We build storage servers and workstations whose low-profile slots now need faster links to the rack switch.
We need a dual-port 100 Gb/s QSFP28 network card for them, about 10,000 a year.

1. It has two QSFP28 ports. Each takes a standard copper cable or optical module, 18.35 x 8.5 mm in section, swapped by hand from outside while the host runs.
2. It fits a low-profile PCIe 4.0 x16 slot: card 1.57 mm thick and 68.9 mm high, key notch 59.05 mm behind the bracket's outer face, standard 79.2 x 18.42 mm bracket.
3. Apart from the bracket, nothing stands more than 14.47 mm above the component face or 2.67 mm behind the back, in any state of use.
4. It reaches no more than 190 mm behind the bracket's outer face.
5. All power comes from the slot, which gives at most 5.5 A at 12 V.
6. The host's air reaches the card at 0 to 45 °C and flows toward the bracket, sometimes at only 1.6 l/s. The network chip must stay under 105 °C and the shell of a 3.5 W optical module under 70 °C.
7. A plugged module must hold against a 90 N pull on its cable.
8. The card weighs less than 200 g, because hosts are shipped with it fitted.
9. With both ports filled, it meets the class A limits for radio emissions.
10. Each port has two status lights, visible from outside and clearly belonging to that port.
11. Staff press the card into the slot holding whatever they can grip. That must not harm the chips.
12. It comes out once the chassis screw is undone and the slot's latch is pressed.

---

**What the slot leaves**

The hard limit is height: 14.47 mm over the board for chip, cooler and any air mover. I budget 15 W for the network controller, 3.5 W for its core regulator, 7 W for two optical modules and 1.2 W for a fan. With small losses that makes 28 W. At 12 V this is 2.3 A, so the slot's supply is enough and no second power plug is needed.

The other loads are a 90 N cable pull and a hand squeezing the cooler.

**Ports side by side, cooler behind**

Stacking the ports fails at once, because two modules are 17 mm high. They lie side by side on 25 mm centres. Their bracket windows are 20 mm wide with a 5 mm web between them. The cages end 56 mm behind the bracket's face, the main sink runs from 64 to 158 mm, and the fan headers sit behind it. The board ends at 169.5 mm.

**Moving 20 W in 11 mm of height**

The controller is 2.6 mm high and carries a 0.5 mm thermal pad, so the sink starts at 3.1 mm and has 11.4 mm of room.

- **No fan.** The host's 1.6 l/s, spread over a slot section of about 69 x 20 mm, moves at 1.2 m/s. Only about 0.36 l/s would pass between the fins, and 18.5 W warms that by some 46 K. With 45 °C air and the fins' own rise, the chip's lid is already near 105 °C.
- **Fan on top of the fins.** Motor and wheel need 8.5 mm. Over a 2.5 mm base that leaves about 0.4 mm for fins.
- **Fan sunk into the fins.** This one fits. A 46 mm wheel turns in a 51 mm pocket, 2.5 mm clear all round, with its hub at 13.4 mm, just under the fin tips at 13.6.

The sink has 19 fins, 8 mm tall at 3.05 mm pitch. About 0.02 m² of surface remains after the pocket is cut. At an assumed 50 W/m²K, 20 W lifts the sink 20 K above its air.

Aluminium 6063 makes a sink of about 50 g. Copper would add nearly 120 g and break the mass limit.

**Pressing on the chip by a known amount**

Plain screws would load the chip by whatever torque they were given. Instead, four shoulder screws bottom on nuts soldered to the board's back, and springs under their heads set the force. Each spring is 0.7 mm wire, 4.9 mm mean diameter, four active coils, with a rate of 4.5 N/mm. Squeezed from 8.7 to 6.2 mm it gives 11 N, so the four give 45 N.

The core regulator is lower than the controller, so a soft 1.5 mm pad fills its 1.2 mm gap. Five rubber bumpers under the sink, 2.5 mm high in a 3.1 mm gap, land when a hand tilts it. The front pair stands so close to the chip that a tilt toward the bracket would reach 7 degrees before it lands. The fifth, under the sink's front edge and midway between the screws, lands at 2 degrees. The board must stay clear of parts there.

**A port sink that moves**

A module needs play to slide in. A fixed sink clear of it could leave 0.3 mm of air over some 370 mm² of contact, about 30 K/W, which is hopeless at 3.5 W. So each port sink rides. Its shoe hangs through the cage roof to 0.4 mm below the top of a seated module, and a 30 degree ramp lets the module lift it. A stainless clip presses it down through four leaves with about 5 N, and needs no tool when modules are swapped.

The sink can lift 0.7 mm, as far as the cage bore allows any module to push it. Its pins therefore stop at 13.6 mm, which becomes 14.3 mm fully lifted.

**Cage, latch and radio seal**

The cage is 0.25 mm nickel silver with an 18.65 x 8.8 mm bore, giving the module 0.3 mm of play in width and in height. Fourteen eyed pins press into the board, so cable loads pass through the board to the bracket's two screws. A tab folded down from the roof stops the module, and two flaps in the walls spring in behind its shoulders.

Thin phosphor-bronze fingers fold round the mouth. The inner ones wipe the module and the outer ones press on the bracket window. I allow 0.3 mm for the errors of cage, window and board together, so the die forms the outer crests 0.4 mm beyond the window. Formed level with it, they would lose contact at the first error. The model shows them as the fitted bracket holds them. A finger pressed nearly flat takes a set, but still bears on the window.

**Lights over the port**

The status lights shine directly above their port. The LEDs, which are not modelled, sit behind the cage, and a clear polycarbonate light pipe carries their light over it, in grooves between the port sink's pins.

**Making it at 10,000 a year**

- **Bracket, cage parts, spring fingers and clips** come from progressive dies. Each starts as strip of one thickness, and its bends need reliefs.
- **Both sinks** are sawn from extrusions and milled, so each starts as one constant section.
- **Light pipe and fan wheel** are moulded in two-plate tools, which rules out undercuts across the draw.
- **The board** is an eight-layer FR4 laminate, routed and bevelled at the edge.
- **Springs and thermal pads:** the springs are coiled from stainless wire, the silicone pads cut with a steel-rule die.
- **Bought:** controller, regulator, receptacles, fan motor, headers, shoulder screws, E-clips, nuts and bumpers.

**Order of assembly**

1. Solder the nuts, chips, receptacles and headers.
2. Weld shell, floor and spring fingers into one cage for each port, then press the cages over the receptacles.
3. Lay in the port sinks, snap on the clips, then the light pipes, which lie over both.
4. Slide the bracket over cage mouths and lenses from the front and fit its screws.
5. Build the cooler apart, with E-clips holding its screws captive. Set it down, tighten the screws to their shoulders and plug in the fan.

**Check against the brief**

1. **Ports and live swapping:** the module fits with 0.3 mm of play and nothing on the card has to be undone. Live supply switching is to be tested.
2. **Slot and bracket:** met. The card is drawn 1.57 mm thick and 68.9 mm high with its key notch at 59.05 mm, and the bracket is 79.2 x 18.42 mm, all as asked.
3. **Height:** met only at nominal sizes. The worst points are 14.3 mm in front, with a port sink fully lifted, and 2.43 mm behind, at the tips of the bracket screws. An M3x4 screw may be 0.24 mm longer, which uses up the 2.67 mm, so on a thin board it breaks the limit: the screws need a tighter maximum length. In front, the errors of cage and port sink must be summed against the 0.17 mm left.
4. **Length:** met, 169.5 mm.
5. **Supply:** met on the power budget, 2.3 A.
6. **Heat, network chip:** to be tested. I estimate 45 °C inlet + 15 K air rise + 20 K sink + 3 K pad = 83 °C at the lid.
   **Heat, optical modules:** missed. I estimate 76 to 80 °C at 45 °C inlet and the least air. They need an inlet of about 35 °C or more air from the host; copper cables are unaffected. Taller pins would break the height limit, and the light pipe's grooves cost some fin. Question to the buyer: can every slot meant for optical modules have 35 °C air or a stronger flow? If not, the port sinks need a new layout, and whether one can do it is open: air at 45 °C that warms by 15 K leaves them 10 K. Even 35 °C only just brings the upper estimate to 70 °C, so it has to be tested with 3.5 W modules.
7. **90 N pull:** missed with the flaps as drawn. Each flap takes 45 N. If the module's recess props the tip, the flap works as a strut at 45 / (2 x 0.25) = 90 MPa. Unpropped, its 3.6 mm root sees 45 x 0.5 / 0.0375 = 600 MPa in bending and 50 MPa in compression, which is past the strip's limit of about 600. As a free strut it would also buckle, at π² x 125,000 x 0.0047 / (4 x 7.2²) = 28 N, so the flaps must bend in far enough to lean on the floor of the module's recess. The recess's depth, and that the module's release still lifts them clear, have to be checked.
8. **Mass:** met, about 155 g.
9. **Emissions:** to be tested. The outer fingers still press by 0.1 mm at the worst errors I allow; the bracket slides on harder for it.
10. **Lights:** two lenses sit above each port; their brightness is to be tested.
11. **Grip:** to be tested by hand. The bumpers limit the tilt sideways, to the rear and toward the bracket to less than 3 degrees.
12. **Removal:** met. The board's hook takes the slot's latch and one chassis screw holds the bracket.

Two smaller points stay open. The clip's leaves do not press on the port sink while a port is empty, so it may rattle there; they must be formed lower to hold it down. The fan blades pass only about 1 mm over the motor's screw heads; whether wheel and motor errors fit in that has to be worked out.

The model that follows still has the old flaps. Their change and the open height errors hold up release, and for optical modules the buyer's answer and the heat test do too.

design.py (build123d, millimetres) builds the pieces and their assembly, and ends with product, the parts list, where each made piece names the folder of its shop programs. Its other words: bodies: what moves as one, the first standing still; joins: how the copies of a body hold; joints: a tree, each at 0 in the pose drawn; flexible: thin and springy; stops: copies that meet at the end of a range; cables: drawn only; order: each copy with the way it comes from, and how far; show: about six seconds of the product at work; stands: false if it is held, hung or bolted down; mounted: what a wall, door or bench holds; bends: pressed aside as the other moves; part_of: the larger machine; limbs: a latch, tab or flap that bends as part of its piece; yearly: how many are made in a year; spec: the ratings, loads, sizes and flows of such a product; tools: tool points with their payload. Part 1 of 2:

FILE: design.py
"""Low-profile PCIe x16 network card with two QSFP28 ports and a fan sunk into its heat sink.

Card axes: X from the bracket's outer face along the card, Y up from the edge of the fingers, Z out of the component face.
"""
from math import degrees, radians, tan

from build123d import *


# Board: PCIe CEM low-profile card, x16 edge
CARD_L, CARD_H, BOARD_T, BOARD_X = 169.5, 68.9, 1.57, 7
KEY_X, KEY_W, KEY_H = 59.05, 1.9, 8.4
EDGE_X0, EDGE_X1, EDGE_CHAMFER = KEY_X - 12.15, KEY_X + 72.15, 0.5
BEVEL, BEVEL_DEPTH = 20, 1.1
TAB_Y, BELLY_Y = 4.5, 12.8
EAR_X, TAB_X0, TAB_X1 = 16.8, 35.3, 43.2
HOOK_X0, HOOK_NECK, HOOK_X1, HOOK_Y0, HOOK_Y1, HOOK_SLOT = 134, 141.2, 146.6, 2.9, 7.9, 9
MOUNTS, MOUNT_D = [(11.8, 7.1), (11.8, 66.1)], 3.2

# Cage: QSFP, SFF-8663
PORTS, MODULE_W = [27.8, 52.8], 18.35
BORE_W, BORE_H, CAGE_T, CAGE_R, CAGE_LIFT = 18.65, 8.8, 0.25, 0.25, 0.25
MOUTH_X, WALL_X, REAR_X, REAR_W = -4.4, 55.2, 56, 17.6
WALL_Y = (BORE_W + CAGE_T) / 2
FLOOR_Z = CAGE_LIFT + CAGE_T / 2
ROOF_Z = FLOOR_Z + BORE_H + CAGE_T
CAGE_TOP = ROOF_Z + CAGE_T / 2
STOP_X, STOP_W, STOP_DROP = MOUTH_X + 48, 10, 1.4
WINDOW_X0, WINDOW_X1, WINDOW_W = 13.2, STOP_X + 0.9, 13.2
FLAP_X, FLAP_L, FLAP_BENT, FLAP_Z, FLAP_W, FLAP_TIP, FLAP_IN, FLAP_GAP = STOP_X - 29.9, 7.2, 6.2, 6, 3.6, 2, 0.5, 0.3  # tapered latch flaps
CATCH_XS, CATCH_Z, CATCH_W, CATCH_L, CATCH_RISE = [18.5, 38.5], 8.3, 3, 1.4, 25  # lances that the clip hooks under
PIN_XS, PIN_W, PIN_L, PIN_HOLE, EYE_W, EYE_L, EYE_Z = [9.5, 18.5, 27.5, 36.5, 47.5, 53.5], 1.2, 2.2, 1.05, 0.35, 1.1, -0.9  # eyed press-fit pins
REAR_PIN_Y, WING_X, WING_Y, WING_Z = 4.25, 53.7, WALL_Y - CAGE_T - 0.02, 8.6  # the rear wall's pins, and its wings that lap inside the side walls
FLOOR_X, FLOOR_W, LUG_XS, LUG_W, LUG_Z = 39.5, 18.6, [14, 23, 32], 3.8, 3.1
EYELET_W, EYELET_Z0, EYELET_Z1 = 1.9, 1.3, 2.5  # the floor's lugs are welded to the walls round these windows
LIP_X, LIP_Z, LAP_Z = 8.3, 1.35, CAGE_LIFT + CAGE_T + CAGE_R  # the floor's lips lap the walls and close the mouth's corners
ROOF_PEEPS, WALL_PEEPS, PEEP_X, PEEP_W, PEEP_PITCH = 5, 3, 4.5, 0.8, 2.75  # a row of small holes across roof and walls

# Receptacle: QSFP, SFF-8662
SOCKET_X, SOCKET_L, SOCKET_W, SOCKET_H = STOP_X - 2.9, 12.8, 18.2, 5.35
SLOT_W, SLOT_H, SLOT_DEPTH, SLOT_Z = 16.6, 1.2, 6.5, 3.5
RECESS_W, RECESS_H, RECESS_DEPTH = 15.2, 1.65, 7.3  # the module's lower lip passes under the nose, between the posts' feet
POST_X, POST_PITCH, POST_HOLE = 43.9, 16.8, 1.55

# EMI springs: folded round the mouth and spot-welded to the cage
EMI_T, EMI_BAND, EMI_CREST, EMI_TIP, EMI_OUT, EMI_IN, EMI_SLIT = 0.05, 2, 4.8, 7.6, 0.42, 0.3, 0.25
EMI_FREE = 0.4  # the outer crests are drawn as the bracket holds them; the die forms them this far beyond its window
WIDE_SPRING, NARROW_SPRING = (6, 2.75), (3, 2.4)  # fingers, pitch

# Riding port sink and its clip
RIDER_X, RIDER_W, RIDER_BASE, RIDER_TOP, RIDER_LIFT = 32.4, 18.6, CAGE_TOP + 1, 13.6, 0.7
ROWS, ROW_PITCH, ROW_SLOT = 16, 2.8, 2
RIDER_L = ROWS * ROW_PITCH - ROW_SLOT
GROOVE_W, GROOVE_Z = 1.9, 11.1
SHOE_X0, SHOE_X1, SHOE_W, SHOE_Z, RAMP, RAMP_H = WINDOW_X0 + 0.4, STOP_X - 0.1, WINDOW_W - 0.2, CAGE_TOP - 0.95, 30, 0.85
LEAF_PITCH, LEAF_W, LEAF_BAY, LEAF_ROWS, LEAF_L, LEAF_TOE = 8.5, 2.2, 3, 3, 7.4, 0.8
CLIP_T, CLIP_R, CLIP_L, STRAP_W, RIDER_PLAY = 0.3, 1.2, 48.4, 1.4, 0.15
CLIP_BAR = (CLIP_L - RIDER_L) / 2 - RIDER_PLAY  # the bars stop the sink before its ramp reaches the window's edge
CLIP_Y, CLIP_Z = WALL_Y + (CAGE_T + CLIP_T) / 2, RIDER_BASE + RIDER_LIFT + CLIP_T / 2
SKIRT_Z0, SKIRT_Z1, HASP_W, HASP_Z0, HASP_Z1 = 6.1, 9.9, CATCH_W + 0.2, 7.05, 8.6

# Light pipe
PIPES, PIPE_PITCH, PIPE, PIPE_Z = 4, 4.25, 1.5, 12.75
PIPE_YS = [(k - (PIPES - 1) / 2) * PIPE_PITCH for k in range(PIPES)]
PIPE_X0, ELBOW_X, ELBOW_R, FOOT_Z = RIDER_X - CLIP_L / 2, 58.9, 2.75, 1.2
LED_X = ELBOW_X + ELBOW_R
LENS_YS, LENS_Z, LENS_D, LENS_L, NOSE, STUB_X, STUB_Y = [2.8, 7], 11, 1.9, 2.2, 1.3, 5.8, -0.3
TIE_W, TIE_T, RUNGS = 2, 1, [(48, -PIPE_PITCH), (52, 0), (48, PIPE_PITCH)]
PEG_X, POST_D, PEG_HOLE, PEG_L = ELBOW_X - TIE_W / 2, 1.9, 1.2, 2.8
SNAP_T, SNAP_W, SNAP_BARB, SNAP_L, SNAP_Z, SNAP_HOLE = 1.9, 1.8, 0.6, 1.6, -BOARD_T - 0.15, 3.3  # a barbed leg between the pegs
SNAP_X, SNAP_HOLE_X = ELBOW_X + 0.15, ELBOW_X - 1.2
CLAW_X, CLAW_T, CLAW_W, CLAW_BARB, CLAW_L, CLAW_Z = PIPE_X0 - 0.1, 1, 1.4, 0.55, 1, CLIP_Z - CLIP_T / 2 - 0.1  # a claw under the clip's front bar
DRAFT = 0.6

# Bracket: PCIe CEM low profile
BRACKET_T, BRACKET_R, BRACKET_L, BRACKET_W, BRACKET_Z = 0.86, 0.5, 79.2, 18.42, 6
TIP_Y = -11
TOP_Y = TIP_Y + BRACKET_L
TONGUE_W, TONGUE_L, TONGUE_KINK, TONGUE_ANGLE, TONGUE_R = 10.19, 7.4, 4.6, 5, 2
FLANGE_L, FLANGE_SHIFT, FORK_X, FORK_Z, FORK_W = 11.4, 2.54, -6.6, 12.8, 4.4
DIMPLE_X, DIMPLE_Z, DIMPLE_D, DIMPLE_H = -8.3, 2, 1.6, 0.8
WEB_X, WEB_Y1, RELIEF = 7.5, 67, 1
LOBE_W, LOBE_X, COLLAR_H = 5.6, 15.2, 1
PORT_W, PORT_H, PORT_Z, LENS_HOLE, LENS_NECK = 20, 10.15, (FLOOR_Z + ROOF_Z) / 2, 2.2, 1.4
VENT_AF, VENT_PITCH, VENT_ROW, VENT_Y, VENT_Z, VENT_TOP = 3.9, 4.9, 4.25, 6.3, 1.9, 16.1
VENTS = [(VENT_Y + row * VENT_ROW, VENT_Z + (k + row % 2 / 2) * VENT_PITCH) for row in range(3) for k in range(2)]

# Controller and main sink
CHIP, CHIP_W, CHIP_H, SUBSTRATE_H, LID_W, PAD_T, PAD_R = (92.5, 37.6), 25, 2.6, 1.5, 22, 0.5, 1
CORE, CORE_W, CORE_H, PUTTY_W, PUTTY_T = (CHIP[0] + 26, CHIP[1]), 16, 1.9, 12, 1.5  # the core regulator and its gap pad
SINK_X0, SINK_X1, SINK_Z, ROOT_Z, FIN_TOP = 64, 158, CHIP_H + PAD_T, 5.6, 13.6
FINS, FIN_Y, FIN_PITCH, FIN_ROOT, FIN_TIP, ROOT_R = 19, 12.6, 3.05, 1.1, 0.7, 0.5
FAN, POCKET_D, POCKET_Z = (CHIP[0], 39), 51, 4.9
BAYS, BAY_Z, BAY_R, LEAD_GAP = [(13.35, 21), (53, 63.7)], 5.4, 3, 11.5
SPRUNG_PITCH, SPRUNG_HOLE = 42.5, 3.6
SPRUNG = [(CHIP[0] + i * SPRUNG_PITCH / 2, CHIP[1] + j * SPRUNG_PITCH / 2) for i, j in ((-1, -1), (1, -1), (1, 1), (-1, 1))]
HEAD_D, HEAD_H, HEAD_Z, SHOULDER_D = 5.8, 2, 11.6, 3.2
NUT_D, NUT_H, NUT_HOLE, NUT_PAD, NUT_SHANK, SPRUNG_THREAD, THREAD_L, ECLIP_Z = 5.56, 1.5, 4.2, 6.2, 1.5, 2.5, 2.9, 1.4
BUMPERS, BUMPER_D, BUMPER_H = [*[(x, y) for x in (80, 150) for y in (16.6, 63.5)], (68.5, CHIP[1])], 8, 2.5  # the last one stops a tilt toward the bracket
SPRING_D, SPRING_WIRE, SPRING_COILS, SPRING_FREE, SPRING_L = 5.6, 0.7, 4, 8.7, HEAD_Z - BAY_Z

# Fan
BLADES, BLADE_PHASE, BLADE_R, IMPELLER_D, HUB_D, HUB_H, HUB_WALL, HUB_R, HUB_Z = 7, -2, 0.3, 46, 22.4, 5.8, 1.1, 0.6, 7.6
BLADE_FACE = [(3.5, 5.2), (-0.2, 3.8), (-3.5, 1.6)]
BLADE_BACK = [(3.5, 4.3), (-0.2, 2.7), (-3.5, 0.5)]
MARK_D, MARK_DEPTH, MARK_R, MARK_ANGLE = 3.2, 0.15, 7.5, 210
LEG_R, LEG_ANGLE, LEG_W, LEG_T, BOSS_H, FAN_THREAD = 15.5, 30, 3.6, 0.5, 1.2, 1.6  # the motor's legs
HUB_BORE, BOND, RIB_R = HUB_D - 2 * HUB_WALL, 0.1, 0.5  # crush ribs centre the rotor's cup in its glue
CUP_D, CUP_H, CUP_Z, CUP_R, STATOR_D, SPINDLE_D = HUB_BORE - 2 * BOND, HUB_H - HUB_WALL, HUB_Z - POCKET_Z, 0.4, 17, 2
WIRE_D, TAPE_R, TAPE_W, TAPE_T = 0.6, 18, 10, 0.06  # the fan's lead is taped flat to the pocket floor
HEADER_CUT_W, HEADER_CUT_H, HEADER_EYE, HEADER_EYE_PITCH, HEADER_EYE_Z = 5.5, 1, 0.8, 4.5, 2.2
HEADERS, HEADER_L, HEADER_W, HEADER_H, HEADER_WALL, HEADER_PITCH, HEADER_HOLE = [(166, 47), (166, 37.7)], 7.5, 3.5, 4.5, 0.5, 1.5, 0.7

LOW = (Align.CENTER, Align.CENTER, Align.MIN)
HIGH = (Align.CENTER, Align.CENTER, Align.MAX)


def rounded(corners):
    """A face from corners (x, y) or (x, y, radius)."""
    with BuildSketch() as face:
        with BuildLine():
            FilletPolyline([c[:2] for c in corners], radius=[c[2] if len(c) > 2 else 0 for c in corners], close=True)
        make_face()
    return face.sketch


def folded(line, thickness):
    """The section of a bent strip, from its middle line: an end, bends (x, y, inside radius), an end."""
    with BuildSketch() as section:
        with BuildLine():
            FilletPolyline([c[:2] for c in line], radius=[c[2] + thickness / 2 for c in line[1:-1]])
        trace(line_width=thickness)
    return section.sketch


def span(x0, x1, y0, y1, radius=0):
    return rounded([(x0, y0, radius), (x1, y0, radius), (x1, y1, radius), (x0, y1, radius)])


def both(points):
    return [(x, side * y) for x, y in points for side in (-1, 1)]


def on_ports(points):
    return [(x, port + y) for port in PORTS for x, y in points]


REAR_MID = REAR_X - CAGE_T / 2
PIN_HOLES = both([*[(x, WALL_Y) for x in PIN_XS], (REAR_MID, REAR_PIN_Y)])
POSTS = both([(POST_X, POST_PITCH / 2)])
PEGS = both([(PEG_X, PIPE_PITCH)])
HEADER_PINS = [(0, (k - 1.5) * HEADER_PITCH) for k in range(4)]
KEY_X0, KEY_X1 = KEY_X - KEY_W / 2, KEY_X + KEY_W / 2
BOARD_OUTLINE = [
    (BOARD_X, TAB_Y), (EAR_X, TAB_Y), (EAR_X, BELLY_Y, 0.5), (TAB_X0, BELLY_Y, 0.5), (TAB_X0, TAB_Y), (TAB_X1, TAB_Y),
    (TAB_X1, BELLY_Y, 1.8), (EDGE_X0, BELLY_Y, 1.8), (EDGE_X0, EDGE_CHAMFER), (EDGE_X0 + EDGE_CHAMFER, 0),
    (KEY_X0 - EDGE_CHAMFER, 0), (KEY_X0, EDGE_CHAMFER), (KEY_X0, KEY_H, 0.9), (KEY_X1, KEY_H, 0.9), (KEY_X1, EDGE_CHAMFER), (KEY_X1 + EDGE_CHAMFER, 0),
    (EDGE_X1 - EDGE_CHAMFER, 0), (EDGE_X1, EDGE_CHAMFER), (EDGE_X1, HOOK_SLOT, 1.3), (HOOK_X0, HOOK_SLOT, 1.3), (HOOK_X0, HOOK_Y0, 0.5),
    (HOOK_X1 - 1.3, HOOK_Y0), (HOOK_X1, HOOK_Y0 + 2.5), (HOOK_X1, HOOK_Y1), (HOOK_NECK, HOOK_Y1, 1.5), (HOOK_NECK, BELLY_Y, 1.5),
    (CARD_L, BELLY_Y, 2), (CARD_L, CARD_H, 2), (BOARD_X, CARD_H, 2)]


def make_board():
    with BuildPart() as board:
        with BuildSketch():
            add(rounded(BOARD_OUTLINE))
            for places, d in ((MOUNTS, MOUNT_D), (SPRUNG, NUT_HOLE), (on_ports(PIN_HOLES), PIN_HOLE), (on_ports(POSTS), POST_HOLE), (on_ports(PEGS), PEG_HOLE),
                              (on_ports([(SNAP_HOLE_X, 0)]), SNAP_HOLE)):
                with Locations(places):
                    Circle(d / 2, mode=Mode.SUBTRACT)
            with Locations(HEADERS), Locations(HEADER_PINS):
                Circle(HEADER_HOLE / 2, mode=Mode.SUBTRACT)
        extrude(amount=BOARD_T)
        rise = BEVEL_DEPTH * tan(radians(BEVEL))
        with BuildSketch(Plane.YZ.offset(EDGE_X0)):
            Polygon((0, 0), (BEVEL_DEPTH, 0), (0, rise), align=None)
            Polygon((0, BOARD_T), (0, BOARD_T - rise), (BEVEL_DEPTH, BOARD_T), align=None)
        extrude(amount=EDGE_X1 - EDGE_X0, mode=Mode.SUBTRACT)
    return board.part


# Bracket outlines: face (Y, Z), top flange (X, Z), web behind the board (X, Y)
BACK_Z, FRONT_Z = BRACKET_Z - BRACKET_W / 2, BRACKET_Z + BRACKET_W / 2
FLANGE_Z0, FLANGE_Z1 = BACK_Z + FLANGE_SHIFT, FRONT_Z + FLANGE_SHIFT
TONGUE_Z0, TONGUE_Z1 = BRACKET_Z - TONGUE_W / 2, BRACKET_Z + TONGUE_W / 2
NECK_Y = TIP_Y + TONGUE_L
HIP_Y = NECK_Y + (BRACKET_W - TONGUE_W) / 2
KINK_Y = TIP_Y + TONGUE_KINK
FACE_BACK = [(NECK_Y, TONGUE_Z0), (HIP_Y, BACK_Z), (TAB_Y - RELIEF, BACK_Z, 0.8), (TAB_Y - RELIEF, FLANGE_Z0), (TAB_Y, FLANGE_Z0)]
FACE_FRONT = [(HIP_Y, FRONT_Z), (NECK_Y, TONGUE_Z1)]
FLANGE = [(-FLANGE_L, FLANGE_Z0, 0.5), (-FLANGE_L, FLANGE_Z1 - 1), (1 - FLANGE_L, FLANGE_Z1), (FORK_X - FORK_W / 2, FLANGE_Z1),
          (FORK_X - FORK_W / 2, FORK_Z - FORK_W / 2, 2.1), (FORK_X + FORK_W / 2, FORK_Z - FORK_W / 2, 2.1), (FORK_X + FORK_W / 2, FLANGE_Z1),
          (-1.4, FLANGE_Z1, 1.5), (-1.4, FRONT_Z)]
WEB = [(LOBE_X, TAB_Y, 1.5), (LOBE_X, TAB_Y + LOBE_W, 1.5), (WEB_X, TAB_Y + LOBE_W, 0.5), (WEB_X, CARD_H - LOBE_W, 0.5),
       (LOBE_X, CARD_H - LOBE_W, 1.5), (LOBE_X, CARD_H, 1.5), (WEB_X, CARD_H, 1), (WEB_X, WEB_Y1)]
MID_X, BEND_X = BRACKET_T / 2, BRACKET_T + BRACKET_R
BRACKET_LINE = [(MID_X - TONGUE_KINK * tan(radians(TONGUE_ANGLE)), TIP_Y), (MID_X, KINK_Y, 1), (MID_X, TOP_Y + MID_X, BRACKET_R), (-FLANGE_L, TOP_Y + MID_X)]
WEB_LINE = [(MID_X, FLANGE_Z0), (MID_X, -BOARD_T - MID_X, BRACKET_R), (LOBE_X, -BOARD_T - MID_X)]


def make_bracket():
    with BuildPart() as bracket:
        with BuildSketch(Plane.XY.offset(BACK_Z)):
            add(folded(BRACKET_LINE, BRACKET_T))
        extrude(amount=FLANGE_Z1 - BACK_Z)
        with BuildSketch(Plane.YZ):
            add(rounded([(TIP_Y, TONGUE_Z0, TONGUE_R), *FACE_BACK, (CARD_H + 1, FLANGE_Z0), (CARD_H + 1, FLANGE_Z1), (TOP_Y, FLANGE_Z1), (TOP_Y, FRONT_Z),
                         *FACE_FRONT, (TIP_Y, TONGUE_Z1, TONGUE_R)]))
        extrude(amount=FLANGE_L, both=True, mode=Mode.INTERSECT)
        with BuildSketch(Plane.XZ.offset(-TOP_Y)):
            add(span(-FLANGE_L - 1, BEND_X, FLANGE_Z0, FLANGE_Z1))
            add(rounded([(BEND_X, FLANGE_Z0), *FLANGE, (BEND_X, FRONT_Z)]), mode=Mode.SUBTRACT)
        extrude(amount=-BRACKET_T, mode=Mode.SUBTRACT)
        for y, mode in ((TOP_Y, Mode.ADD), (TOP_Y + BRACKET_T, Mode.SUBTRACT)):
            with Locations(Location((DIMPLE_X, y, DIMPLE_Z), (90, 0, 0))):
                Cone(DIMPLE_D / 2 + DIMPLE_H, DIMPLE_D / 2, DIMPLE_H, align=LOW, mode=mode)
        with BuildSketch(Plane.XZ.offset(-TAB_Y)):
            add(folded([*WEB_LINE[:2], (BEND_X + 1, WEB_LINE[2][1])], BRACKET_T))
        extrude(amount=TAB_Y - WEB_Y1)
        with BuildSketch(Plane.XY.offset(-BOARD_T)):
            add(rounded([(BEND_X, TAB_Y), *WEB, (BEND_X, WEB_Y1)]))
        extrude(amount=-BRACKET_T)
        with Locations([(x, y, -BOARD_T) for x, y in MOUNTS]):  # drawn collars, tapped M3
            Cylinder((3 + BRACKET_T) / 2, BRACKET_T + COLLAR_H, align=HIGH)
            Cylinder(3 / 2, BRACKET_T + COLLAR_H, align=HIGH, mode=Mode.SUBTRACT)
        with BuildSketch(Plane.YZ):
            with Locations(VENTS):
                RegularPolygon(VENT_AF / 2, 6, major_radius=False)
            add(span(TIP_Y, VENT_TOP, BACK_Z, FRONT_Z), mode=Mode.INTERSECT)
            with Locations([(y, 0) for y in PORTS]):
                with Locations((0, PORT_Z)):
                    Rectangle(PORT_W, PORT_H)
                with Locations([(y, LENS_Z) for y in LENS_YS]):
                    Circle(LENS_HOLE / 2)
                    Rectangle(LENS_NECK, LENS_HOLE, align=(Align.CENTER, Align.MAX))
        extrude(amount=BRACKET_T, mode=Mode.SUBTRACT)
    return bracket.part


# Cage sections: across (Y, Z), rear wall and stop (X, Z), wings and latch flap (X, Y)
SHELL_LINE = [(-WALL_Y, 0), (-WALL_Y, ROOF_Z, CAGE_R), (WALL_Y, ROOF_Z, CAGE_R), (WALL_Y, 0)]
REAR_LINE = [(WALL_X, ROOF_Z), (REAR_MID, ROOF_Z, CAGE_R), (REAR_MID, 0)]
WING_LINE = [(WING_X, -WING_Y), (REAR_MID, -WING_Y, CAGE_R), (REAR_MID, WING_Y, CAGE_R), (WING_X, WING_Y)]
STOP_LINE = [(WINDOW_X1, ROOF_Z), (STOP_X + CAGE_T / 2, ROOF_Z, CAGE_R), (STOP_X + CAGE_T / 2, ROOF_Z - CAGE_T / 2 - STOP_DROP)]
FLAP_ROOT = FLAP_X - FLAP_L - FLAP_GAP
FLAP_LINE = [(FLAP_ROOT, WALL_Y), (FLAP_X - FLAP_BENT, WALL_Y, 1), (FLAP_X, WALL_Y - FLAP_IN)]
FLOOR_LINE = [(-WALL_Y - CAGE_T, LUG_Z), (-WALL_Y - CAGE_T, FLOOR_Z, CAGE_R), (WALL_Y + CAGE_T, FLOOR_Z, CAGE_R), (WALL_Y + CAGE_T, LUG_Z)]
LUG_RELIEF, LUG_ROOT = 0.3, FLOOR_W / 2 - 0.3
PIN = [(0.35, 0), (PIN_W / 2, -0.5), (PIN_W / 2, -1.3), (0.15, -PIN_L)]


def about(x, half):
    return [(x - dx, z) for dx, z in half] + [(x + dx, z) for dx, z in half[::-1]]

def wall_edge():
    """The lower edge of a cage wall (X, Z) from mouth to rear: press-fit pins, and notches for the floor's lips and lugs."""
    notch = [(LUG_W / 2 + 0.1, 0), (LUG_W / 2 + 0.1, LAP_Z)]
    edge = [(MOUTH_X, LAP_Z), (LIP_X + 0.1, LAP_Z), (LIP_X + 0.1, 0)]
    for x, half in sorted([(x, PIN) for x in PIN_XS] + [(x, notch) for x in LUG_XS]):
        edge += about(x, half)
    return edge + [(WALL_X, 0)]

def make_cage_shell():
    with BuildPart() as shell:
        with BuildSketch(Plane.YZ.offset(MOUTH_X)):
            add(folded([(y, z if z else -PIN_L, *r) for y, z, *r in SHELL_LINE], CAGE_T))
        extrude(amount=WALL_X - MOUTH_X)
        with BuildSketch(Plane.XZ):
            add(rounded([*wall_edge(), (WALL_X, CAGE_TOP), (MOUTH_X, CAGE_TOP)]))
            with Locations([(x, EYE_Z) for x in PIN_XS]):
                SlotOverall(EYE_L, EYE_W, rotation=90, mode=Mode.SUBTRACT)
            with Locations((FLAP_ROOT, FLAP_Z)):
                Rectangle(FLAP_L + 2 * FLAP_GAP, FLAP_W + 2 * FLAP_GAP, align=(Align.MIN, Align.CENTER), mode=Mode.SUBTRACT)
            with Locations([(x, CATCH_Z) for x in CATCH_XS]):
                Rectangle(CATCH_W, CATCH_L, align=(Align.CENTER, Align.MAX), mode=Mode.SUBTRACT)
            with Locations((PEEP_X, PORT_Z)), GridLocations(0, PEEP_PITCH, 1, WALL_PEEPS):
                Rectangle(PEEP_W, PEEP_W, mode=Mode.SUBTRACT)
        extrude(amount=BORE_W, both=True, mode=Mode.INTERSECT)
        with BuildSketch(Plane.XY.offset(ROOF_Z)):
            add(span(WINDOW_X0, WINDOW_X1, -WINDOW_W / 2, WINDOW_W / 2))
            with Locations((PEEP_X, 0)), GridLocations(0, PEEP_PITCH, 1, ROOF_PEEPS):
                Rectangle(PEEP_W, PEEP_W)
        extrude(amount=CAGE_T, both=True, mode=Mode.SUBTRACT)
        for line, width in ((REAR_LINE, REAR_W), (STOP_LINE, STOP_W)):
            with BuildSketch(Plane.XZ):
                add(folded(line, CAGE_T))
            extrude(amount=width / 2, both=True)
        with BuildSketch():
            add(folded(WING_LINE, CAGE_T))
        extrude(amount=WING_Z)
        with BuildSketch(Plane.YZ.offset(REAR_MID)):
            for y in (-REAR_PIN_Y, REAR_PIN_Y):
                add(rounded(about(y, PIN)))
                with Locations((y, EYE_Z)):
                    SlotOverall(EYE_L, EYE_W, rotation=90, mode=Mode.SUBTRACT)
        extrude(amount=CAGE_T / 2, both=True)
        for side in (-1, 1):
            with BuildSketch(Plane.XY.offset(FLAP_Z)):
                add(folded([(x, side * y, *r) for x, y, *r in FLAP_LINE], CAGE_T))
            extrude(amount=FLAP_W / 2, both=True)
            with Locations([Location((x, side * WALL_Y, CATCH_Z), (side * CATCH_RISE, 0, 0)) for x in CATCH_XS]):
                Box(CATCH_W, CAGE_T, CATCH_L, align=HIGH)
        with BuildSketch(Plane.XZ), Locations((FLAP_X + 0.02, FLAP_Z)):
            for side in (-1, 1):
                add(rounded([(-FLAP_BENT + 0.2, side * FLAP_W / 2), (0, side * FLAP_TIP / 2), (0, side * FLAP_W / 2)]))
        extrude(amount=BORE_W, both=True, mode=Mode.SUBTRACT)
    return shell.part


def make_cage_floor():
    with BuildPart() as floor:
        with BuildSketch(Plane.XY.offset(CAGE_LIFT)):
            add(span(MOUTH_X, FLOOR_X, -FLOOR_W / 2, FLOOR_W / 2))
            with Locations(both([(x, FLOOR_W / 2) for x in LUG_XS])):
                Rectangle(LUG_W + 2 * LUG_RELIEF, FLOOR_W - 2 * LUG_ROOT, mode=Mode.SUBTRACT)
            with Locations(both([(LIP_X, FLOOR_W / 2)])):
                Rectangle(2 * LUG_RELIEF, FLOOR_W - 2 * LUG_ROOT, mode=Mode.SUBTRACT)
        extrude(amount=CAGE_T)
        with BuildSketch(Plane.YZ.offset(MOUTH_X)):
            add(folded([(y, min(z, LIP_Z), *r) for y, z, *r in FLOOR_LINE], CAGE_T))
        extrude(amount=LIP_X - MOUTH_X)
        with BuildSketch(*[Plane.YZ.offset(x) for x in LUG_XS]):
            add(folded(FLOOR_LINE, CAGE_T))
        extrude(amount=LUG_W / 2, both=True)
        with BuildSketch(Plane.XZ):
            for x in LUG_XS:
                add(span(x - EYELET_W / 2, x + EYELET_W / 2, EYELET_Z0, EYELET_Z1))
        extrude(amount=BORE_W, both=True, mode=Mode.SUBTRACT)
    return floor.part


# EMI spring section: X from the mouth, Z outward from the middle of the cage wall
EMI_Z = (CAGE_T + EMI_T) / 2
EMI_LINE = [(EMI_TIP, EMI_Z), (EMI_CREST, EMI_Z + EMI_OUT, 4), (EMI_BAND + 0.2, EMI_Z, 1), (-EMI_T / 2, EMI_Z, 2 * EMI_T),
            (-EMI_T / 2, -EMI_Z, 2 * EMI_T), (EMI_BAND + 0.2, -EMI_Z, 1), (EMI_CREST, -EMI_Z - EMI_IN, 4), (EMI_TIP, -EMI_Z)]


def make_emi_spring(fingers, pitch):
    with BuildPart() as spring:
        with BuildSketch(Plane.XZ):
            add(folded(EMI_LINE, EMI_T))
        extrude(amount=(fingers * pitch - EMI_SLIT) / 2, both=True)
        with Locations((EMI_BAND, 0)), GridLocations(0, pitch, 1, fingers - 1):
            Box(EMI_TIP, EMI_SLIT, 2, align=(Align.MIN, Align.CENTER, Align.CENTER), mode=Mode.SUBTRACT)
    return spring.part


def make_wide_emi_spring():
    return make_emi_spring(*WIDE_SPRING)


def make_narrow_emi_spring():
    return make_emi_spring(*NARROW_SPRING)


RIDER_X0, RIDER_X1 = RIDER_X - RIDER_L / 2, RIDER_X + RIDER_L / 2


def port_sink_section(stock=0):
    """Extruded along X: the shoe that rides on the module, and five ribs with grooves for the light pipe."""
    with BuildSketch() as section:
        add(span(-RIDER_W / 2, RIDER_W / 2, CAGE_TOP, RIDER_TOP))
        add(span(-SHOE_W / 2, SHOE_W / 2, SHOE_Z - stock, CAGE_TOP))
        for y, floor in zip(PIPE_YS, (RIDER_BASE, GROOVE_Z, GROOVE_Z, RIDER_BASE)):  # the outer grooves take the clip's straps too
            add(span(y - GROOVE_W / 2, y + GROOVE_W / 2, floor, RIDER_TOP + 1, 0.25), mode=Mode.SUBTRACT)
    return section.sketch


def make_port_sink():
    with BuildPart() as sink:
        with BuildSketch(Plane.YZ.offset(RIDER_X0)):
            add(port_sink_section())
        extrude(amount=RIDER_L)
        with BuildSketch(Plane.XY.offset(RIDER_BASE)):
            with Locations((RIDER_X, 0)):
                with GridLocations(ROW_PITCH, 0, ROWS - 1, 1):
                    Rectangle(ROW_SLOT, RIDER_W)
                with GridLocations(RIDER_L - LEAF_ROWS * ROW_PITCH, LEAF_PITCH, 2, 2):
                    Rectangle(LEAF_ROWS * ROW_PITCH, LEAF_BAY)
        extrude(amount=RIDER_TOP - RIDER_BASE, mode=Mode.SUBTRACT)
        with BuildSketch(Plane.XZ):
            ramp_x = SHOE_X0 + RAMP_H / tan(radians(RAMP))
            add(rounded([(RIDER_X0, SHOE_Z), (ramp_x, SHOE_Z), (SHOE_X0, SHOE_Z + RAMP_H), (SHOE_X0, CAGE_TOP), (RIDER_X0, CAGE_TOP)]))
            add(span(SHOE_X1, RIDER_X1, SHOE_Z, CAGE_TOP))
        extrude(amount=RIDER_W / 2, both=True, mode=Mode.SUBTRACT)
    return sink.part


# Clip sections: across (Y, Z), and a front leaf (X, Z)
CLIP_X0, CLIP_X1 = RIDER_X - CLIP_L / 2, RIDER_X + CLIP_L / 2
LEAF_X = CLIP_X0 + CLIP_BAR
CLIP_LINE = [(-CLIP_Y, SKIRT_Z0), (-CLIP_Y, CLIP_Z, CLIP_R), (CLIP_Y, CLIP_Z, CLIP_R), (CLIP_Y, SKIRT_Z0)]
LEAF_LINE = [(LEAF_X, CLIP_Z), (LEAF_X + 0.4, CLIP_Z, CLIP_R), (LEAF_X + LEAF_L, RIDER_BASE + CLIP_T / 2 - 0.01, CLIP_R), (LEAF_X + LEAF_L + LEAF_TOE, RIDER_BASE + 0.4)]


def make_sink_clip():
    with BuildPart() as clip:
        with BuildSketch(Plane.YZ.offset(CLIP_X0)):
            add(folded(CLIP_LINE, CLIP_T))
        extrude(amount=CLIP_L)
        with BuildSketch(Plane.XZ):
            add(span(LEAF_X, CLIP_X1 - CLIP_BAR, SKIRT_Z1, RIDER_TOP))
            for x in CATCH_XS:
                add(span(x - HASP_W / 2, x + HASP_W / 2, HASP_Z0, HASP_Z1))
        extrude(amount=BORE_W, both=True, mode=Mode.SUBTRACT)
        with BuildSketch(Plane.XZ.offset(-LEAF_PITCH / 2), Plane.XZ.offset(LEAF_PITCH / 2)):
            add(folded(LEAF_LINE, CLIP_T))
            add(folded([(2 * RIDER_X - x, *rest) for x, *rest in LEAF_LINE], CLIP_T))
        extrude(amount=LEAF_W / 2, both=True)
        with Locations([(RIDER_X, y, CLIP_Z) for y in (PIPE_YS[0], PIPE_YS[-1])]):
            Box(CLIP_L, STRAP_W, CLIP_T)
    return clip.part


def make_light_pipe():
    elbow_z, slope = PIPE_Z - ELBOW_R, tan(radians(DRAFT))
    with BuildPart() as pipe:
        with BuildSketch(*[Plane.XZ.offset(y) for y in PIPE_YS]):
            with BuildLine():
                Line((PIPE_X0, PIPE_Z), (ELBOW_X, PIPE_Z))
                CenterArc((ELBOW_X, elbow_z), ELBOW_R, 0, 90)
            trace(line_width=PIPE)
        extrude(amount=PIPE / 2, both=True)
        for y in PIPE_YS:
            for z in (elbow_z, FOOT_Z):
                with BuildSketch(Plane((LED_X, y, z))):
                    Rectangle(PIPE - 2 * slope * (elbow_z - z), PIPE - 2 * slope * (elbow_z - z))
            loft()
        noses = [(y, (LENS_L, to, LENS_Z)) for y, to in zip(PIPE_YS[2:], LENS_YS)] + [(PIPE_YS[1], (STUB_X, STUB_Y, PIPE_Z))]
        for y, (x, to, z) in noses:
            for at, size in (((PIPE_X0, y, PIPE_Z), PIPE), ((x, to, z), NOSE)):
                with BuildSketch(Plane(at, x_dir=(0, 1, 0), z_dir=(1, 0, 0))):
                    Rectangle(size, size)
            loft()
        with BuildSketch(Plane.YZ):
            with Locations([(y, LENS_Z) for y in LENS_YS]):
                Circle(LENS_D / 2)
        extrude(amount=LENS_L)
        chamfer(pipe.edges().group_by(Axis.X)[0], 0.3)
        with Locations([(x, y, PIPE_Z) for x, y in RUNGS]):
            Box(TIE_T, PIPE_PITCH, TIE_T)
        with Locations((PEG_X, 0, PIPE_Z), (PIPE_X0 + TIE_W / 2, 0, PIPE_Z)):
            Box(TIE_W, (PIPES - 1) * PIPE_PITCH, TIE_T)
        with Locations((CLAW_X, 0, PIPE_Z)):  # the claw's seat, with a window above the barb
            Box(2 * CLAW_T, PIPE_PITCH, TIE_T)
            Box(CLAW_T, CLAW_W + 0.2, TIE_T, align=(Align.MIN, Align.CENTER, Align.CENTER), mode=Mode.SUBTRACT)
        with BuildSketch(Plane.XZ), Locations((CLAW_X, CLAW_Z)):
            Polygon((-CLAW_T, PIPE_Z - CLAW_Z), (-CLAW_T, -CLAW_L), (0, -CLAW_L), (CLAW_BARB, -0.2), (CLAW_BARB, 0), (0, 0), (0, PIPE_Z - CLAW_Z), align=None)
        extrude(amount=CLAW_W / 2, both=True)
        with Locations([(PIPE_X0 + TIE_W / 2, y, PIPE_Z) for _, y in PEGS]):  # feet on the clip's front bar
            Cylinder(TIE_W / 2 - 0.2, PIPE_Z - CLIP_Z - CLIP_T / 2, align=HIGH)
        with Locations(PEGS):
            Cone(POST_D / 2 - slope * PIPE_Z, POST_D / 2, PIPE_Z, align=LOW)
            Cylinder(PEG_HOLE / 2 - 0.05, PEG_L, align=HIGH)
        for x, z, t, w in ((ELBOW_X, PIPE_Z, SNAP_T + 0.1, SNAP_W + 0.3), (SNAP_X, SNAP_Z, SNAP_T, SNAP_W)):
            with BuildSketch(Plane((x - t / 2, 0, z))):
                Rectangle(t, w)
        loft()
        with BuildSketch(Plane.XZ), Locations((SNAP_X, SNAP_Z)):
            Polygon((-SNAP_T, 0), (-SNAP_T, -SNAP_L), (-0.3, -SNAP_L), (SNAP_BARB, -0.2), (SNAP_BARB, 0), align=None)
        extrude(amount=SNAP_W / 2, both=True)
    return pipe.part


SINK_Y0, SINK_Y1 = FIN_Y - FIN_ROOT / 2, FIN_Y + (FINS - 1) * FIN_PITCH + FIN_ROOT / 2
LEGS = [Vector(FAN) + Vector(LEG_R, 0).rotate(Axis.Z, LEG_ANGLE + 120 * k) for k in range(3)]


def main_sink_section(stock=0):
    """Extruded along X: tapered fins with round roots and tips."""
    corners = []
    for k in range(FINS):
        y = FIN_Y + k * FIN_PITCH
        corners += [(y - FIN_ROOT / 2, ROOT_Z, ROOT_R), (y - FIN_TIP / 2, FIN_TOP, 0.3), (y + FIN_TIP / 2, FIN_TOP, 0.3), (y + FIN_ROOT / 2, ROOT_Z, ROOT_R)]
    return rounded([(SINK_Y0, SINK_Z - stock), (SINK_Y0, ROOT_Z), *corners[1:-1], (SINK_Y1, ROOT_Z), (SINK_Y1, SINK_Z - stock)])


def make_main_sink():
    with BuildPart() as sink:
        with BuildSketch(Plane.YZ.offset(SINK_X0)):
            add(main_sink_section())
        extrude(amount=SINK_X1 - SINK_X0)
        with BuildSketch(Plane.XY.offset(BAY_Z)):
            for y0, y1 in BAYS:
                add(span(FAN[0] - POCKET_D / 2, FAN[0] + POCKET_D / 2, y0, y1, BAY_R))
            add(span(FAN[0] - LEAD_GAP / 2, FAN[0] + LEAD_GAP / 2, FAN[1], CARD_H))
        extrude(amount=FIN_TOP, mode=Mode.SUBTRACT)
        with Locations((*FAN, POCKET_Z)):
            Cylinder(POCKET_D / 2, FIN_TOP, align=LOW, mode=Mode.SUBTRACT)
        with Locations(SPRUNG):
            Hole(SPRUNG_HOLE / 2)
        with Locations(LEGS):
            Hole(FAN_THREAD / 2)
    return sink.part


def make_pad(width, thickness):
    with BuildPart() as pad:
        with BuildSketch():
            RectangleRounded(width, width, PAD_R)
        extrude(amount=thickness)
    return pad.part


def make_thermal_pad():
    return make_pad(LID_W, PAD_T)


def make_regulator_pad():
    return make_pad(PUTTY_W, PUTTY_T)


def make_spring():
    with BuildPart() as spring:
        Cylinder(SPRING_D / 2, SPRING_L, align=LOW)
        Hole(SPRING_D / 2 - SPRING_WIRE)
    return spring.part


def make_impeller():
    with BuildPart() as blade:
        with BuildSketch(Plane.YZ):
            with BuildLine():
                ThreePointArc(*BLADE_FACE)
                ThreePointArc(*BLADE_BACK)
                Line(BLADE_FACE[0], BLADE_BACK[0])
                Line(BLADE_FACE[2], BLADE_BACK[2])
            make_face()
            fillet(vertices(), BLADE_R)
        extrude(amount=IMPELLER_D / 2)
        Cylinder(IMPELLER_D / 2, HUB_H, align=LOW, mode=Mode.INTERSECT)
        Cylinder(HUB_BORE / 2 + 0.3, HUB_H, align=LOW, mode=Mode.SUBTRACT)
    with BuildPart() as impeller:
        with BuildSketch():
            Circle(HUB_D / 2)
        extrude(amount=HUB_H, taper=DRAFT)
        fillet(impeller.edges().sort_by(Axis.Z)[-1], HUB_R)
        with PolarLocations(0, BLADES, BLADE_PHASE):
            add(blade.part)
        Cylinder(HUB_BORE / 2, CUP_H, align=LOW, mode=Mode.SUBTRACT)
        fillet(impeller.edges(Select.LAST).sort_by(Axis.Z)[-1], CUP_R)
        with PolarLocations(CUP_D / 2 + RIB_R - 0.04, BLADES):
            Cylinder(RIB_R, CUP_H, align=LOW)
        with Locations((0, 0, HUB_H)), PolarLocations(MARK_R, 1, MARK_ANGLE):
            Cylinder(MARK_D / 2, MARK_DEPTH, align=HIGH, mode=Mode.SUBTRACT)
    return impeller.part


# Bought parts
def make_motor_stator():
    with BuildPart() as stator:
        with BuildSketch():
            Circle(CUP_D / 2)
            with PolarLocations(LEG_R / 2, 3, LEG_ANGLE):
                SlotCenterToCenter(LEG_R, LEG_W)
        extrude(amount=LEG_T)
        with PolarLocations(LEG_R, 3, LEG_ANGLE):
            Cylinder(LEG_W / 2, BOSS_H, align=LOW)
            Hole(FAN_THREAD / 2 + 0.15)
        Cylinder(STATOR_D / 2, CUP_Z + CUP_H - 1, align=LOW)
        with Locations((0, 0, CUP_Z)):
            Cylinder(SPINDLE_D / 2 + 0.02, CUP_H, align=LOW, mode=Mode.SUBTRACT)
    return stator.part


def make_motor_rotor():
    with BuildPart() as rotor:
        Cylinder(CUP_D / 2, CUP_H, align=LOW)
        fillet(rotor.edges().sort_by(Axis.Z)[-1], 2 * CUP_R)
        Cylinder(STATOR_D / 2 + 0.3, CUP_H - 0.6, align=LOW, mode=Mode.SUBTRACT)
        Cylinder(SPINDLE_D / 2, CUP_H, align=LOW)
    return rotor.part


def make_controller():
    with BuildPart() as chip:
        Box(CHIP_W, CHIP_W, SUBSTRATE_H, align=LOW)
        Box(LID_W, LID_W, CHIP_H, align=LOW)
    return chip.part


def make_regulator():
    with BuildPart() as module:
        Box(CORE_W, CORE_W, CORE_H, align=LOW)
    return module.part


def make_lead_tape():
    half = [(TAPE_W / 2, 0), (2 * WIRE_D + 0.6, 0, 0.2), (2 * WIRE_D + 0.1, WIRE_D, 0.2)]
    with BuildPart() as tape:
        with BuildSketch(Plane.XZ), Locations((0, TAPE_T / 2)):
            add(folded([(-x, *rest) for x, *rest in half] + half[::-1], TAPE_T))
        extrude(amount=TAPE_W / 2, both=True)
    return tape.part

def make_receptacle():
    with BuildPart() as socket:
        with Locations((SOCKET_X, 0)):
            Box(SOCKET_L, SOCKET_W, SOCKET_H, align=(Align.MIN, Align.CENTER, Align.MIN))
        with BuildSketch(Plane.YZ.offset(SOCKET_X)):
            with Locations((0, SLOT_Z)):
                Rectangle(SLOT_W, SLOT_H)
        extrude(amount=SLOT_DEPTH, mode=Mode.SUBTRACT)
        with Locations((SOCKET_X, 0)):
            Box(RECESS_DEPTH, RECESS_W, RECESS_H, align=(Align.MIN, Align.CENTER, Align.MIN), mode=Mode.SUBTRACT)
        with Locations(POSTS):
            Cylinder(POST_HOLE / 2 - 0.05, 1, align=HIGH)
    return socket.part

def make_header():
    with BuildPart() as header:
        Box(HEADER_W, HEADER_L, HEADER_H, align=LOW)
        with Locations((0, 0, 1.5)):
            Box(HEADER_W - 2 * HEADER_WALL, HEADER_L - 2 * HEADER_WALL, HEADER_H, align=LOW, mode=Mode.SUBTRACT)
        with BuildSketch(Plane.YZ):
            add(span(-HEADER_CUT_W / 2, HEADER_CUT_W / 2, HEADER_H - HEADER_CUT_H, HEADER_H))
            with Locations((0, HEADER_EYE_Z)), GridLocations(HEADER_EYE_PITCH, 0, 2, 1):
                Rectangle(HEADER_EYE, HEADER_EYE)
        extrude(amount=HEADER_W, mode=Mode.SUBTRACT)
        with Locations([(x, y, -2.5) for x, y in HEADER_PINS]):
            Cylinder(0.25, 6.5, align=LOW)
    return header.part


def make_fan_plug():
    with BuildPart() as plug:
        Box(HEADER_W - 2 * HEADER_WALL, HEADER_L - 2 * HEADER_WALL, HEADER_H - 1, align=LOW)
        with Locations(HEADER_PINS):
            Cylinder(0.25, 3.2, align=LOW, mode=Mode.SUBTRACT)
    return plug.part


def cross_recess(width, depth):
    with BuildPart() as recess:
        with PolarLocations(0, 2, angular_range=180):
            Box(width, width / 5, depth, align=HIGH)
        Cone(width / 6, width / 2, depth, align=HIGH, mode=Mode.INTERSECT)
    return recess.part


SHOULDER_L = HEAD_Z + BOARD_T - NUT_SHANK


def make_shoulder_screw():
    with BuildPart() as screw:
        Cylinder(HEAD_D / 2, HEAD_H, align=LOW)
        chamfer(screw.edges().sort_by(Axis.Z)[-1], 0.2)
        Cylinder(SHOULDER_D / 2, SHOULDER_L, align=HIGH)
        Cylinder(SPRUNG_THREAD / 2, SHOULDER_L + THREAD_L, align=HIGH)
        with BuildSketch(Plane.XY.offset(ECLIP_Z - HEAD_Z)):  # groove for DIN 6799 2.3
            Circle(SHOULDER_D / 2)
            Circle(2.3 / 2, mode=Mode.SUBTRACT)
        extrude(amount=0.65, mode=Mode.SUBTRACT)
        with Locations((0, 0, HEAD_H)):
            add(cross_recess(3.4, 1.4), mode=Mode.SUBTRACT)
    return screw.part


def make_pan_screw(d, length, head_d, head_h):  # ISO 7045
    with BuildPart() as screw:
        Cylinder(head_d / 2, head_h, align=LOW)
        fillet(screw.edges().sort_by(Axis.Z)[-1], head_h / 2)
        Cylinder(d / 2, length, align=HIGH)
        with Locations((0, 0, head_h)):
            add(cross_recess(d, head_h * 0.7), mode=Mode.SUBTRACT)
    return screw.part


def make_e_clip():  # DIN 6799 2.3
    with BuildPart() as clip:
        with BuildSketch():
            Circle(3)
            Circle(2.3 / 2, mode=Mode.SUBTRACT)
            Rectangle(3, 1.94, align=(Align.MIN, Align.CENTER), mode=Mode.SUBTRACT)
        extrude(amount=0.6)
    return clip.part


def make_board_nut():  # reflowed onto an earthed pad on the board's back
    with BuildPart() as nut:
        Cylinder(NUT_D / 2, NUT_H, align=LOW)
        Cylinder(NUT_HOLE / 2 - 0.05, NUT_SHANK, align=HIGH)
        Hole(SPRUNG_THREAD / 2)
    return nut.part


def make_bumper():
    with BuildPart() as bumper:
        Cone(BUMPER_D / 2 - 0.65, BUMPER_D / 2, BUMPER_H, align=HIGH)
    return bumper.part


CARD = Location((0, 0, -TIP_Y), (90, 0, 0))


def at(x, y, z=0):
    """A point of the card in the product's frame."""
    return list((CARD * Pos(x, y, z)).position)


if __name__ == "__main__":
    ports = [CARD * Pos(0, y) for y in PORTS]
    wide = [Location((MOUTH_X, 0, z), (turn, 0, 0)) for z, turn in ((ROOF_Z, 0), (FLOOR_Z, 180))]
    narrow = [Location((MOUTH_X, side * WALL_Y, PORT_Z), (-90 * side, 0, 0)) for side in (1, -1)]
    shell, floor, wide_spring, narrow_spring = make_cage_shell(), make_cage_floor(), make_wide_emi_spring(), make_narrow_emi_spring()
    port_sink, clip, pipe, receptacle, header = make_port_sink(), make_sink_clip(), make_light_pipe(), make_receptacle(), make_header()
    shoulder_screw, spring, e_clip, nut, bumper = make_shoulder_screw(), make_spring(), make_e_clip(), make_board_nut(), make_bumper()
    bracket_screw, fan_screw = make_pan_screw(3, 4, 5.6, 2.4), make_pan_screw(FAN_THREAD, 3, 3.2, 1.3)
    assembly = Compound(children=[
        CARD * Pos(0, 0, -BOARD_T) * make_board(),  # Board-1
        CARD * make_bracket(),  # Bracket-1
        *[CARD * Pos(p) * bracket_screw for p in MOUNTS],  # Bracket screw
        *[port * receptacle for port in ports],  # QSFP connector
        *[port * shell for port in ports],  # Cage shell
        *[port * floor for port in ports],  # Cage floor
        *[port * place * wide_spring for port in ports for place in wide],  # Wide EMI spring
        *[port * place * narrow_spring for port in ports for place in narrow],  # Narrow EMI spring
        *[port * port_sink for port in ports],  # Port heat sink
        *[port * clip for port in ports],  # Sink clip
        *[port * pipe for port in ports],  # Light pipe
        CARD * Pos(CHIP) * make_controller(),  # Controller-1
        CARD * Pos(*CHIP, CHIP_H) * make_thermal_pad(),  # Thermal pad-1
        CARD * Pos(CORE) * make_regulator(),  # Core regulator-1
        CARD * Pos(*CORE, SINK_Z - PUTTY_T) * make_regulator_pad(),  # Regulator pad-1
        CARD * make_main_sink(),  # Main heat sink-1
        *[CARD * Pos(*p, SINK_Z) * bumper for p in BUMPERS],  # Bumper
        *[CARD * Pos(*p, HEAD_Z) * shoulder_screw for p in SPRUNG],  # Shoulder screw
        *[CARD * Pos(*p, BAY_Z) * spring for p in SPRUNG],  # Spring
        *[CARD * Pos(*p, ECLIP_Z) * e_clip for p in SPRUNG],  # E-clip
        *[CARD * Location((*p, -BOARD_T), (180, 0, 0)) * nut for p in SPRUNG],  # Board nut
        CARD * Pos(*FAN, POCKET_Z) * make_motor_stator(),  # Fan motor-1
        CARD * Pos(*FAN, HUB_Z) * make_motor_rotor(),  # Fan rotor-1
        CARD * Pos(*FAN, HUB_Z) * make_impeller(),  # Impeller-1
        *[CARD * Pos(p.X, p.Y, POCKET_Z + BOSS_H) * fan_screw for p in LEGS],  # Fan screw
        CARD * Pos(FAN[0], FAN[1] + TAPE_R, POCKET_Z) * make_lead_tape(),  # Lead tape-1
        *[CARD * Pos(p) * header for p in HEADERS],  # Header
        CARD * Pos(*HEADERS[0], 1.5) * make_fan_plug(),  # Fan plug-1
    ])

OUT, BEHIND, FRONT, REAR, UP, DOWN = [0, -1, 0], [0, 1, 0], [-1, 0, 0], [1, 0, 0], [0, 0, 1], [0, 0, -1]
MOTOR = "brushless fan motor 12 V 1.2 W, 4-wire, on a three-legged base, 7 CFM 45 Pa with its impeller"
LEAD_Y = FIN_Y + (FINS - 1.5) * FIN_PITCH


def copies(name, count):
    return [f"{name}-{k}" for k in range(1, count + 1)]


def fan_core(k):
    """One core of the fan's lead: under the tape, through the gap, between the top fins and down to the plug"""
    u, z, flat = (k % 2 - 0.5) * WIRE_D, ROOT_Z + (k // 2 + 0.6) * WIRE_D, FAN[0] - (k - 1.5) * WIRE_D
    x, y = HEADERS[0][0], HEADERS[0][1] + HEADER_PINS[k][1]
    taped = [((flat, FAN[1] + TAPE_R + end * TAPE_W / 2, POCKET_Z + WIRE_D / 2), UP) for end in (-1, 1)]
    way = [((flat, FAN[1] + STATOR_D / 2, POCKET_Z + LEG_T + WIRE_D), UP), *taped, ((flat, FAN[1] + POCKET_D / 2, z), UP), ((FAN[0] + 3, LEAD_Y + u, z), REAR), ((SINK_X1, LEAD_Y + u, z), REAR),
           ((SINK_X1 + 3 + u, LEAD_Y - 4, z), DOWN), ((SINK_X1 + 3 + u, y + 4, z), DOWN), ((x - 1.2, y, HEADER_H + 1.6), REAR), ((x, y, HEADER_H + 0.5), BEHIND)]
    return {"d": WIRE_D, "finish": "grey plastic", "through": [["card", at(*p), heading] for p, heading in way]}


def cage_steps(n):
    a, b = 2 * n - 1, 2 * n
    return [{"group": f"cage {n}", "steps": [
        {"put": [f"Cage shell-{n}"]},
        {"put": [f"Cage floor-{n}"], "from": BEHIND, "travel": 8},
        {"put": [f"Wide EMI spring-{a}", f"Wide EMI spring-{b}", f"Narrow EMI spring-{a}", f"Narrow EMI spring-{b}"], "from": FRONT, "travel": 12}]},
        {"put": [f"@cage {n}"], "from": OUT, "travel": 15}]


def port_joins(n):
    a, b = 2 * n - 1, 2 * n
    shell, floor = f"Cage shell-{n}", f"Cage floor-{n}"
    return [[f"QSFP connector-{n}", "Board-1", "solder"], [shell, "Board-1", "press"], [floor, shell, "weld"],  # laser welds along the lips and in the lugs
            [f"Wide EMI spring-{a}", shell, "weld"], [f"Wide EMI spring-{b}", floor, "weld"],  # laser spot welds along the bands
            [f"Narrow EMI spring-{a}", shell, "weld"], [f"Narrow EMI spring-{b}", shell, "weld"],
            [f"Sink clip-{n}", shell, "snap"], [f"Light pipe-{n}", "Board-1", "snap"], [f"Light pipe-{n}", f"Sink clip-{n}", "snap"]]


product = {
    "name": "Dual-port 100GbE QSFP28 network card",
    "yearly": 10000,
    "pieces": {
        "Board": {"folder": "board", "material": "FR4", "finish": "black plastic"},  # low-loss laminate under black solder mask
        "Bracket": {"folder": "bracket", "material": "steel DC01", "finish": "nickel",
                    "threads": [{"male": False, "d": 3, "pitch": 0.5, "from": [x, y, -BOARD_T], "to": [x, y, -BOARD_T - BRACKET_T - COLLAR_H]} for x, y in MOUNTS]},
        "Cage shell": {"folder": "cage_shell", "material": "nickel silver", "finish": "nickel"},  # cages are bare hard-rolled C770 strip, 600 MPa
        "Cage floor": {"folder": "cage_floor", "material": "nickel silver", "finish": "nickel"},
        "Wide EMI spring": {"folder": "wide_emi_spring", "material": "phosphor bronze", "finish": "nickel", "flexible": True},  # spring-temper strip, bought nickel-plated
        "Narrow EMI spring": {"folder": "narrow_emi_spring", "material": "phosphor bronze", "finish": "nickel", "flexible": True},
        "Port heat sink": {"folder": "port_sink", "material": "aluminium 6063-T6", "finish": "black anodised"},
        "Sink clip": {"folder": "sink_clip", "material": "stainless spring steel 301", "finish": "stainless steel", "flexible": True},
        "Light pipe": {"folder": "light_pipe", "material": "PC", "finish": "clear"},
        "Main heat sink": {"folder": "main_sink", "material": "aluminium 6063-T6", "finish": "aluminium"},
        "Thermal pad": {"folder": "thermal_pad", "material": "silicone", "finish": "grey rubber"},  # ceramic-filled, 5 W/mK, tacky on the sink's side
        "Regulator pad": {"folder": "regulator_pad", "material": "silicone", "finish": "grey rubber"},  # ceramic-filled putty, 5 W/mK, which creeps to the gap
        "Spring": {"folder": "spring", "material": "stainless steel 304", "finish": "stainless steel"},
        "Impeller": {"folder": "impeller", "material": "PBT-GF30 V0", "finish": "#2c2c2e plastic"},
        "Controller": {"bought": "Ethernet controller 2 x 100 Gb/s, BGA 25 x 25, 15 W", "finish": "nickel", "grams": 6},
        "Core regulator": {"bought": "step-down module 12 V to 0.85 V 20 A, LGA 16 x 16, 3.5 W", "finish": "black plastic", "grams": 1.5},
        "QSFP connector": {"bought": "QSFP28 receptacle, 38 contacts, SFF-8662", "finish": "black plastic", "grams": 2},
        "Fan motor": {"bought": MOTOR, "finish": "aluminium", "grams": 6},
        "Fan rotor": {"bought": MOTOR, "finish": "zinc steel", "grams": 4},
        "Lead tape": {"bought": "self-adhesive polyester tape, 10 wide", "finish": "clear", "grams": 0.01},
        "Header": {"bought": "wire-to-board header, 4 pins at 1.5", "finish": "white plastic", "grams": 0.2},
        "Fan plug": {"bought": "crimp plug, 4 ways at 1.5", "finish": "white plastic", "grams": 0.1},
        "Shoulder screw": {"bought": "heat sink shoulder screw M2.5, shoulder 3.2 x 11.7 with clip groove and locking patch", "finish": "nickel", "material": "steel", "grams": 1.2,
                           "threads": [{"male": True, "d": SPRUNG_THREAD, "pitch": 0.45, "from": [0, 0, -SHOULDER_L], "to": [0, 0, -SHOULDER_L - THREAD_L]}]},
        "E-clip": {"bought": "DIN6799 2.3"},
        "Board nut": {"bought": "surface-mount solder nut M2.5 for circuit boards", "finish": "tin", "material": "steel", "grams": 0.3,
                      "threads": [{"male": False, "d": SPRUNG_THREAD, "pitch": 0.45, "from": [0, 0, NUT_H], "to": [0, 0, -NUT_SHANK]}]},
        "Bumper": {"bought": "FOOT 8x2.5"},
        "Bracket screw": {"bought": "ISO7045 M3x4"},  # with a locking patch
        "Fan screw": {"bought": "ISO7045 M1.6x3"},  # with a locking patch
    },
    "bodies": {"card": ["Board-1"], "fan": ["Fan rotor-1", "Impeller-1"], "rider 1": ["Port heat sink-1"], "rider 2": ["Port heat sink-2"]},
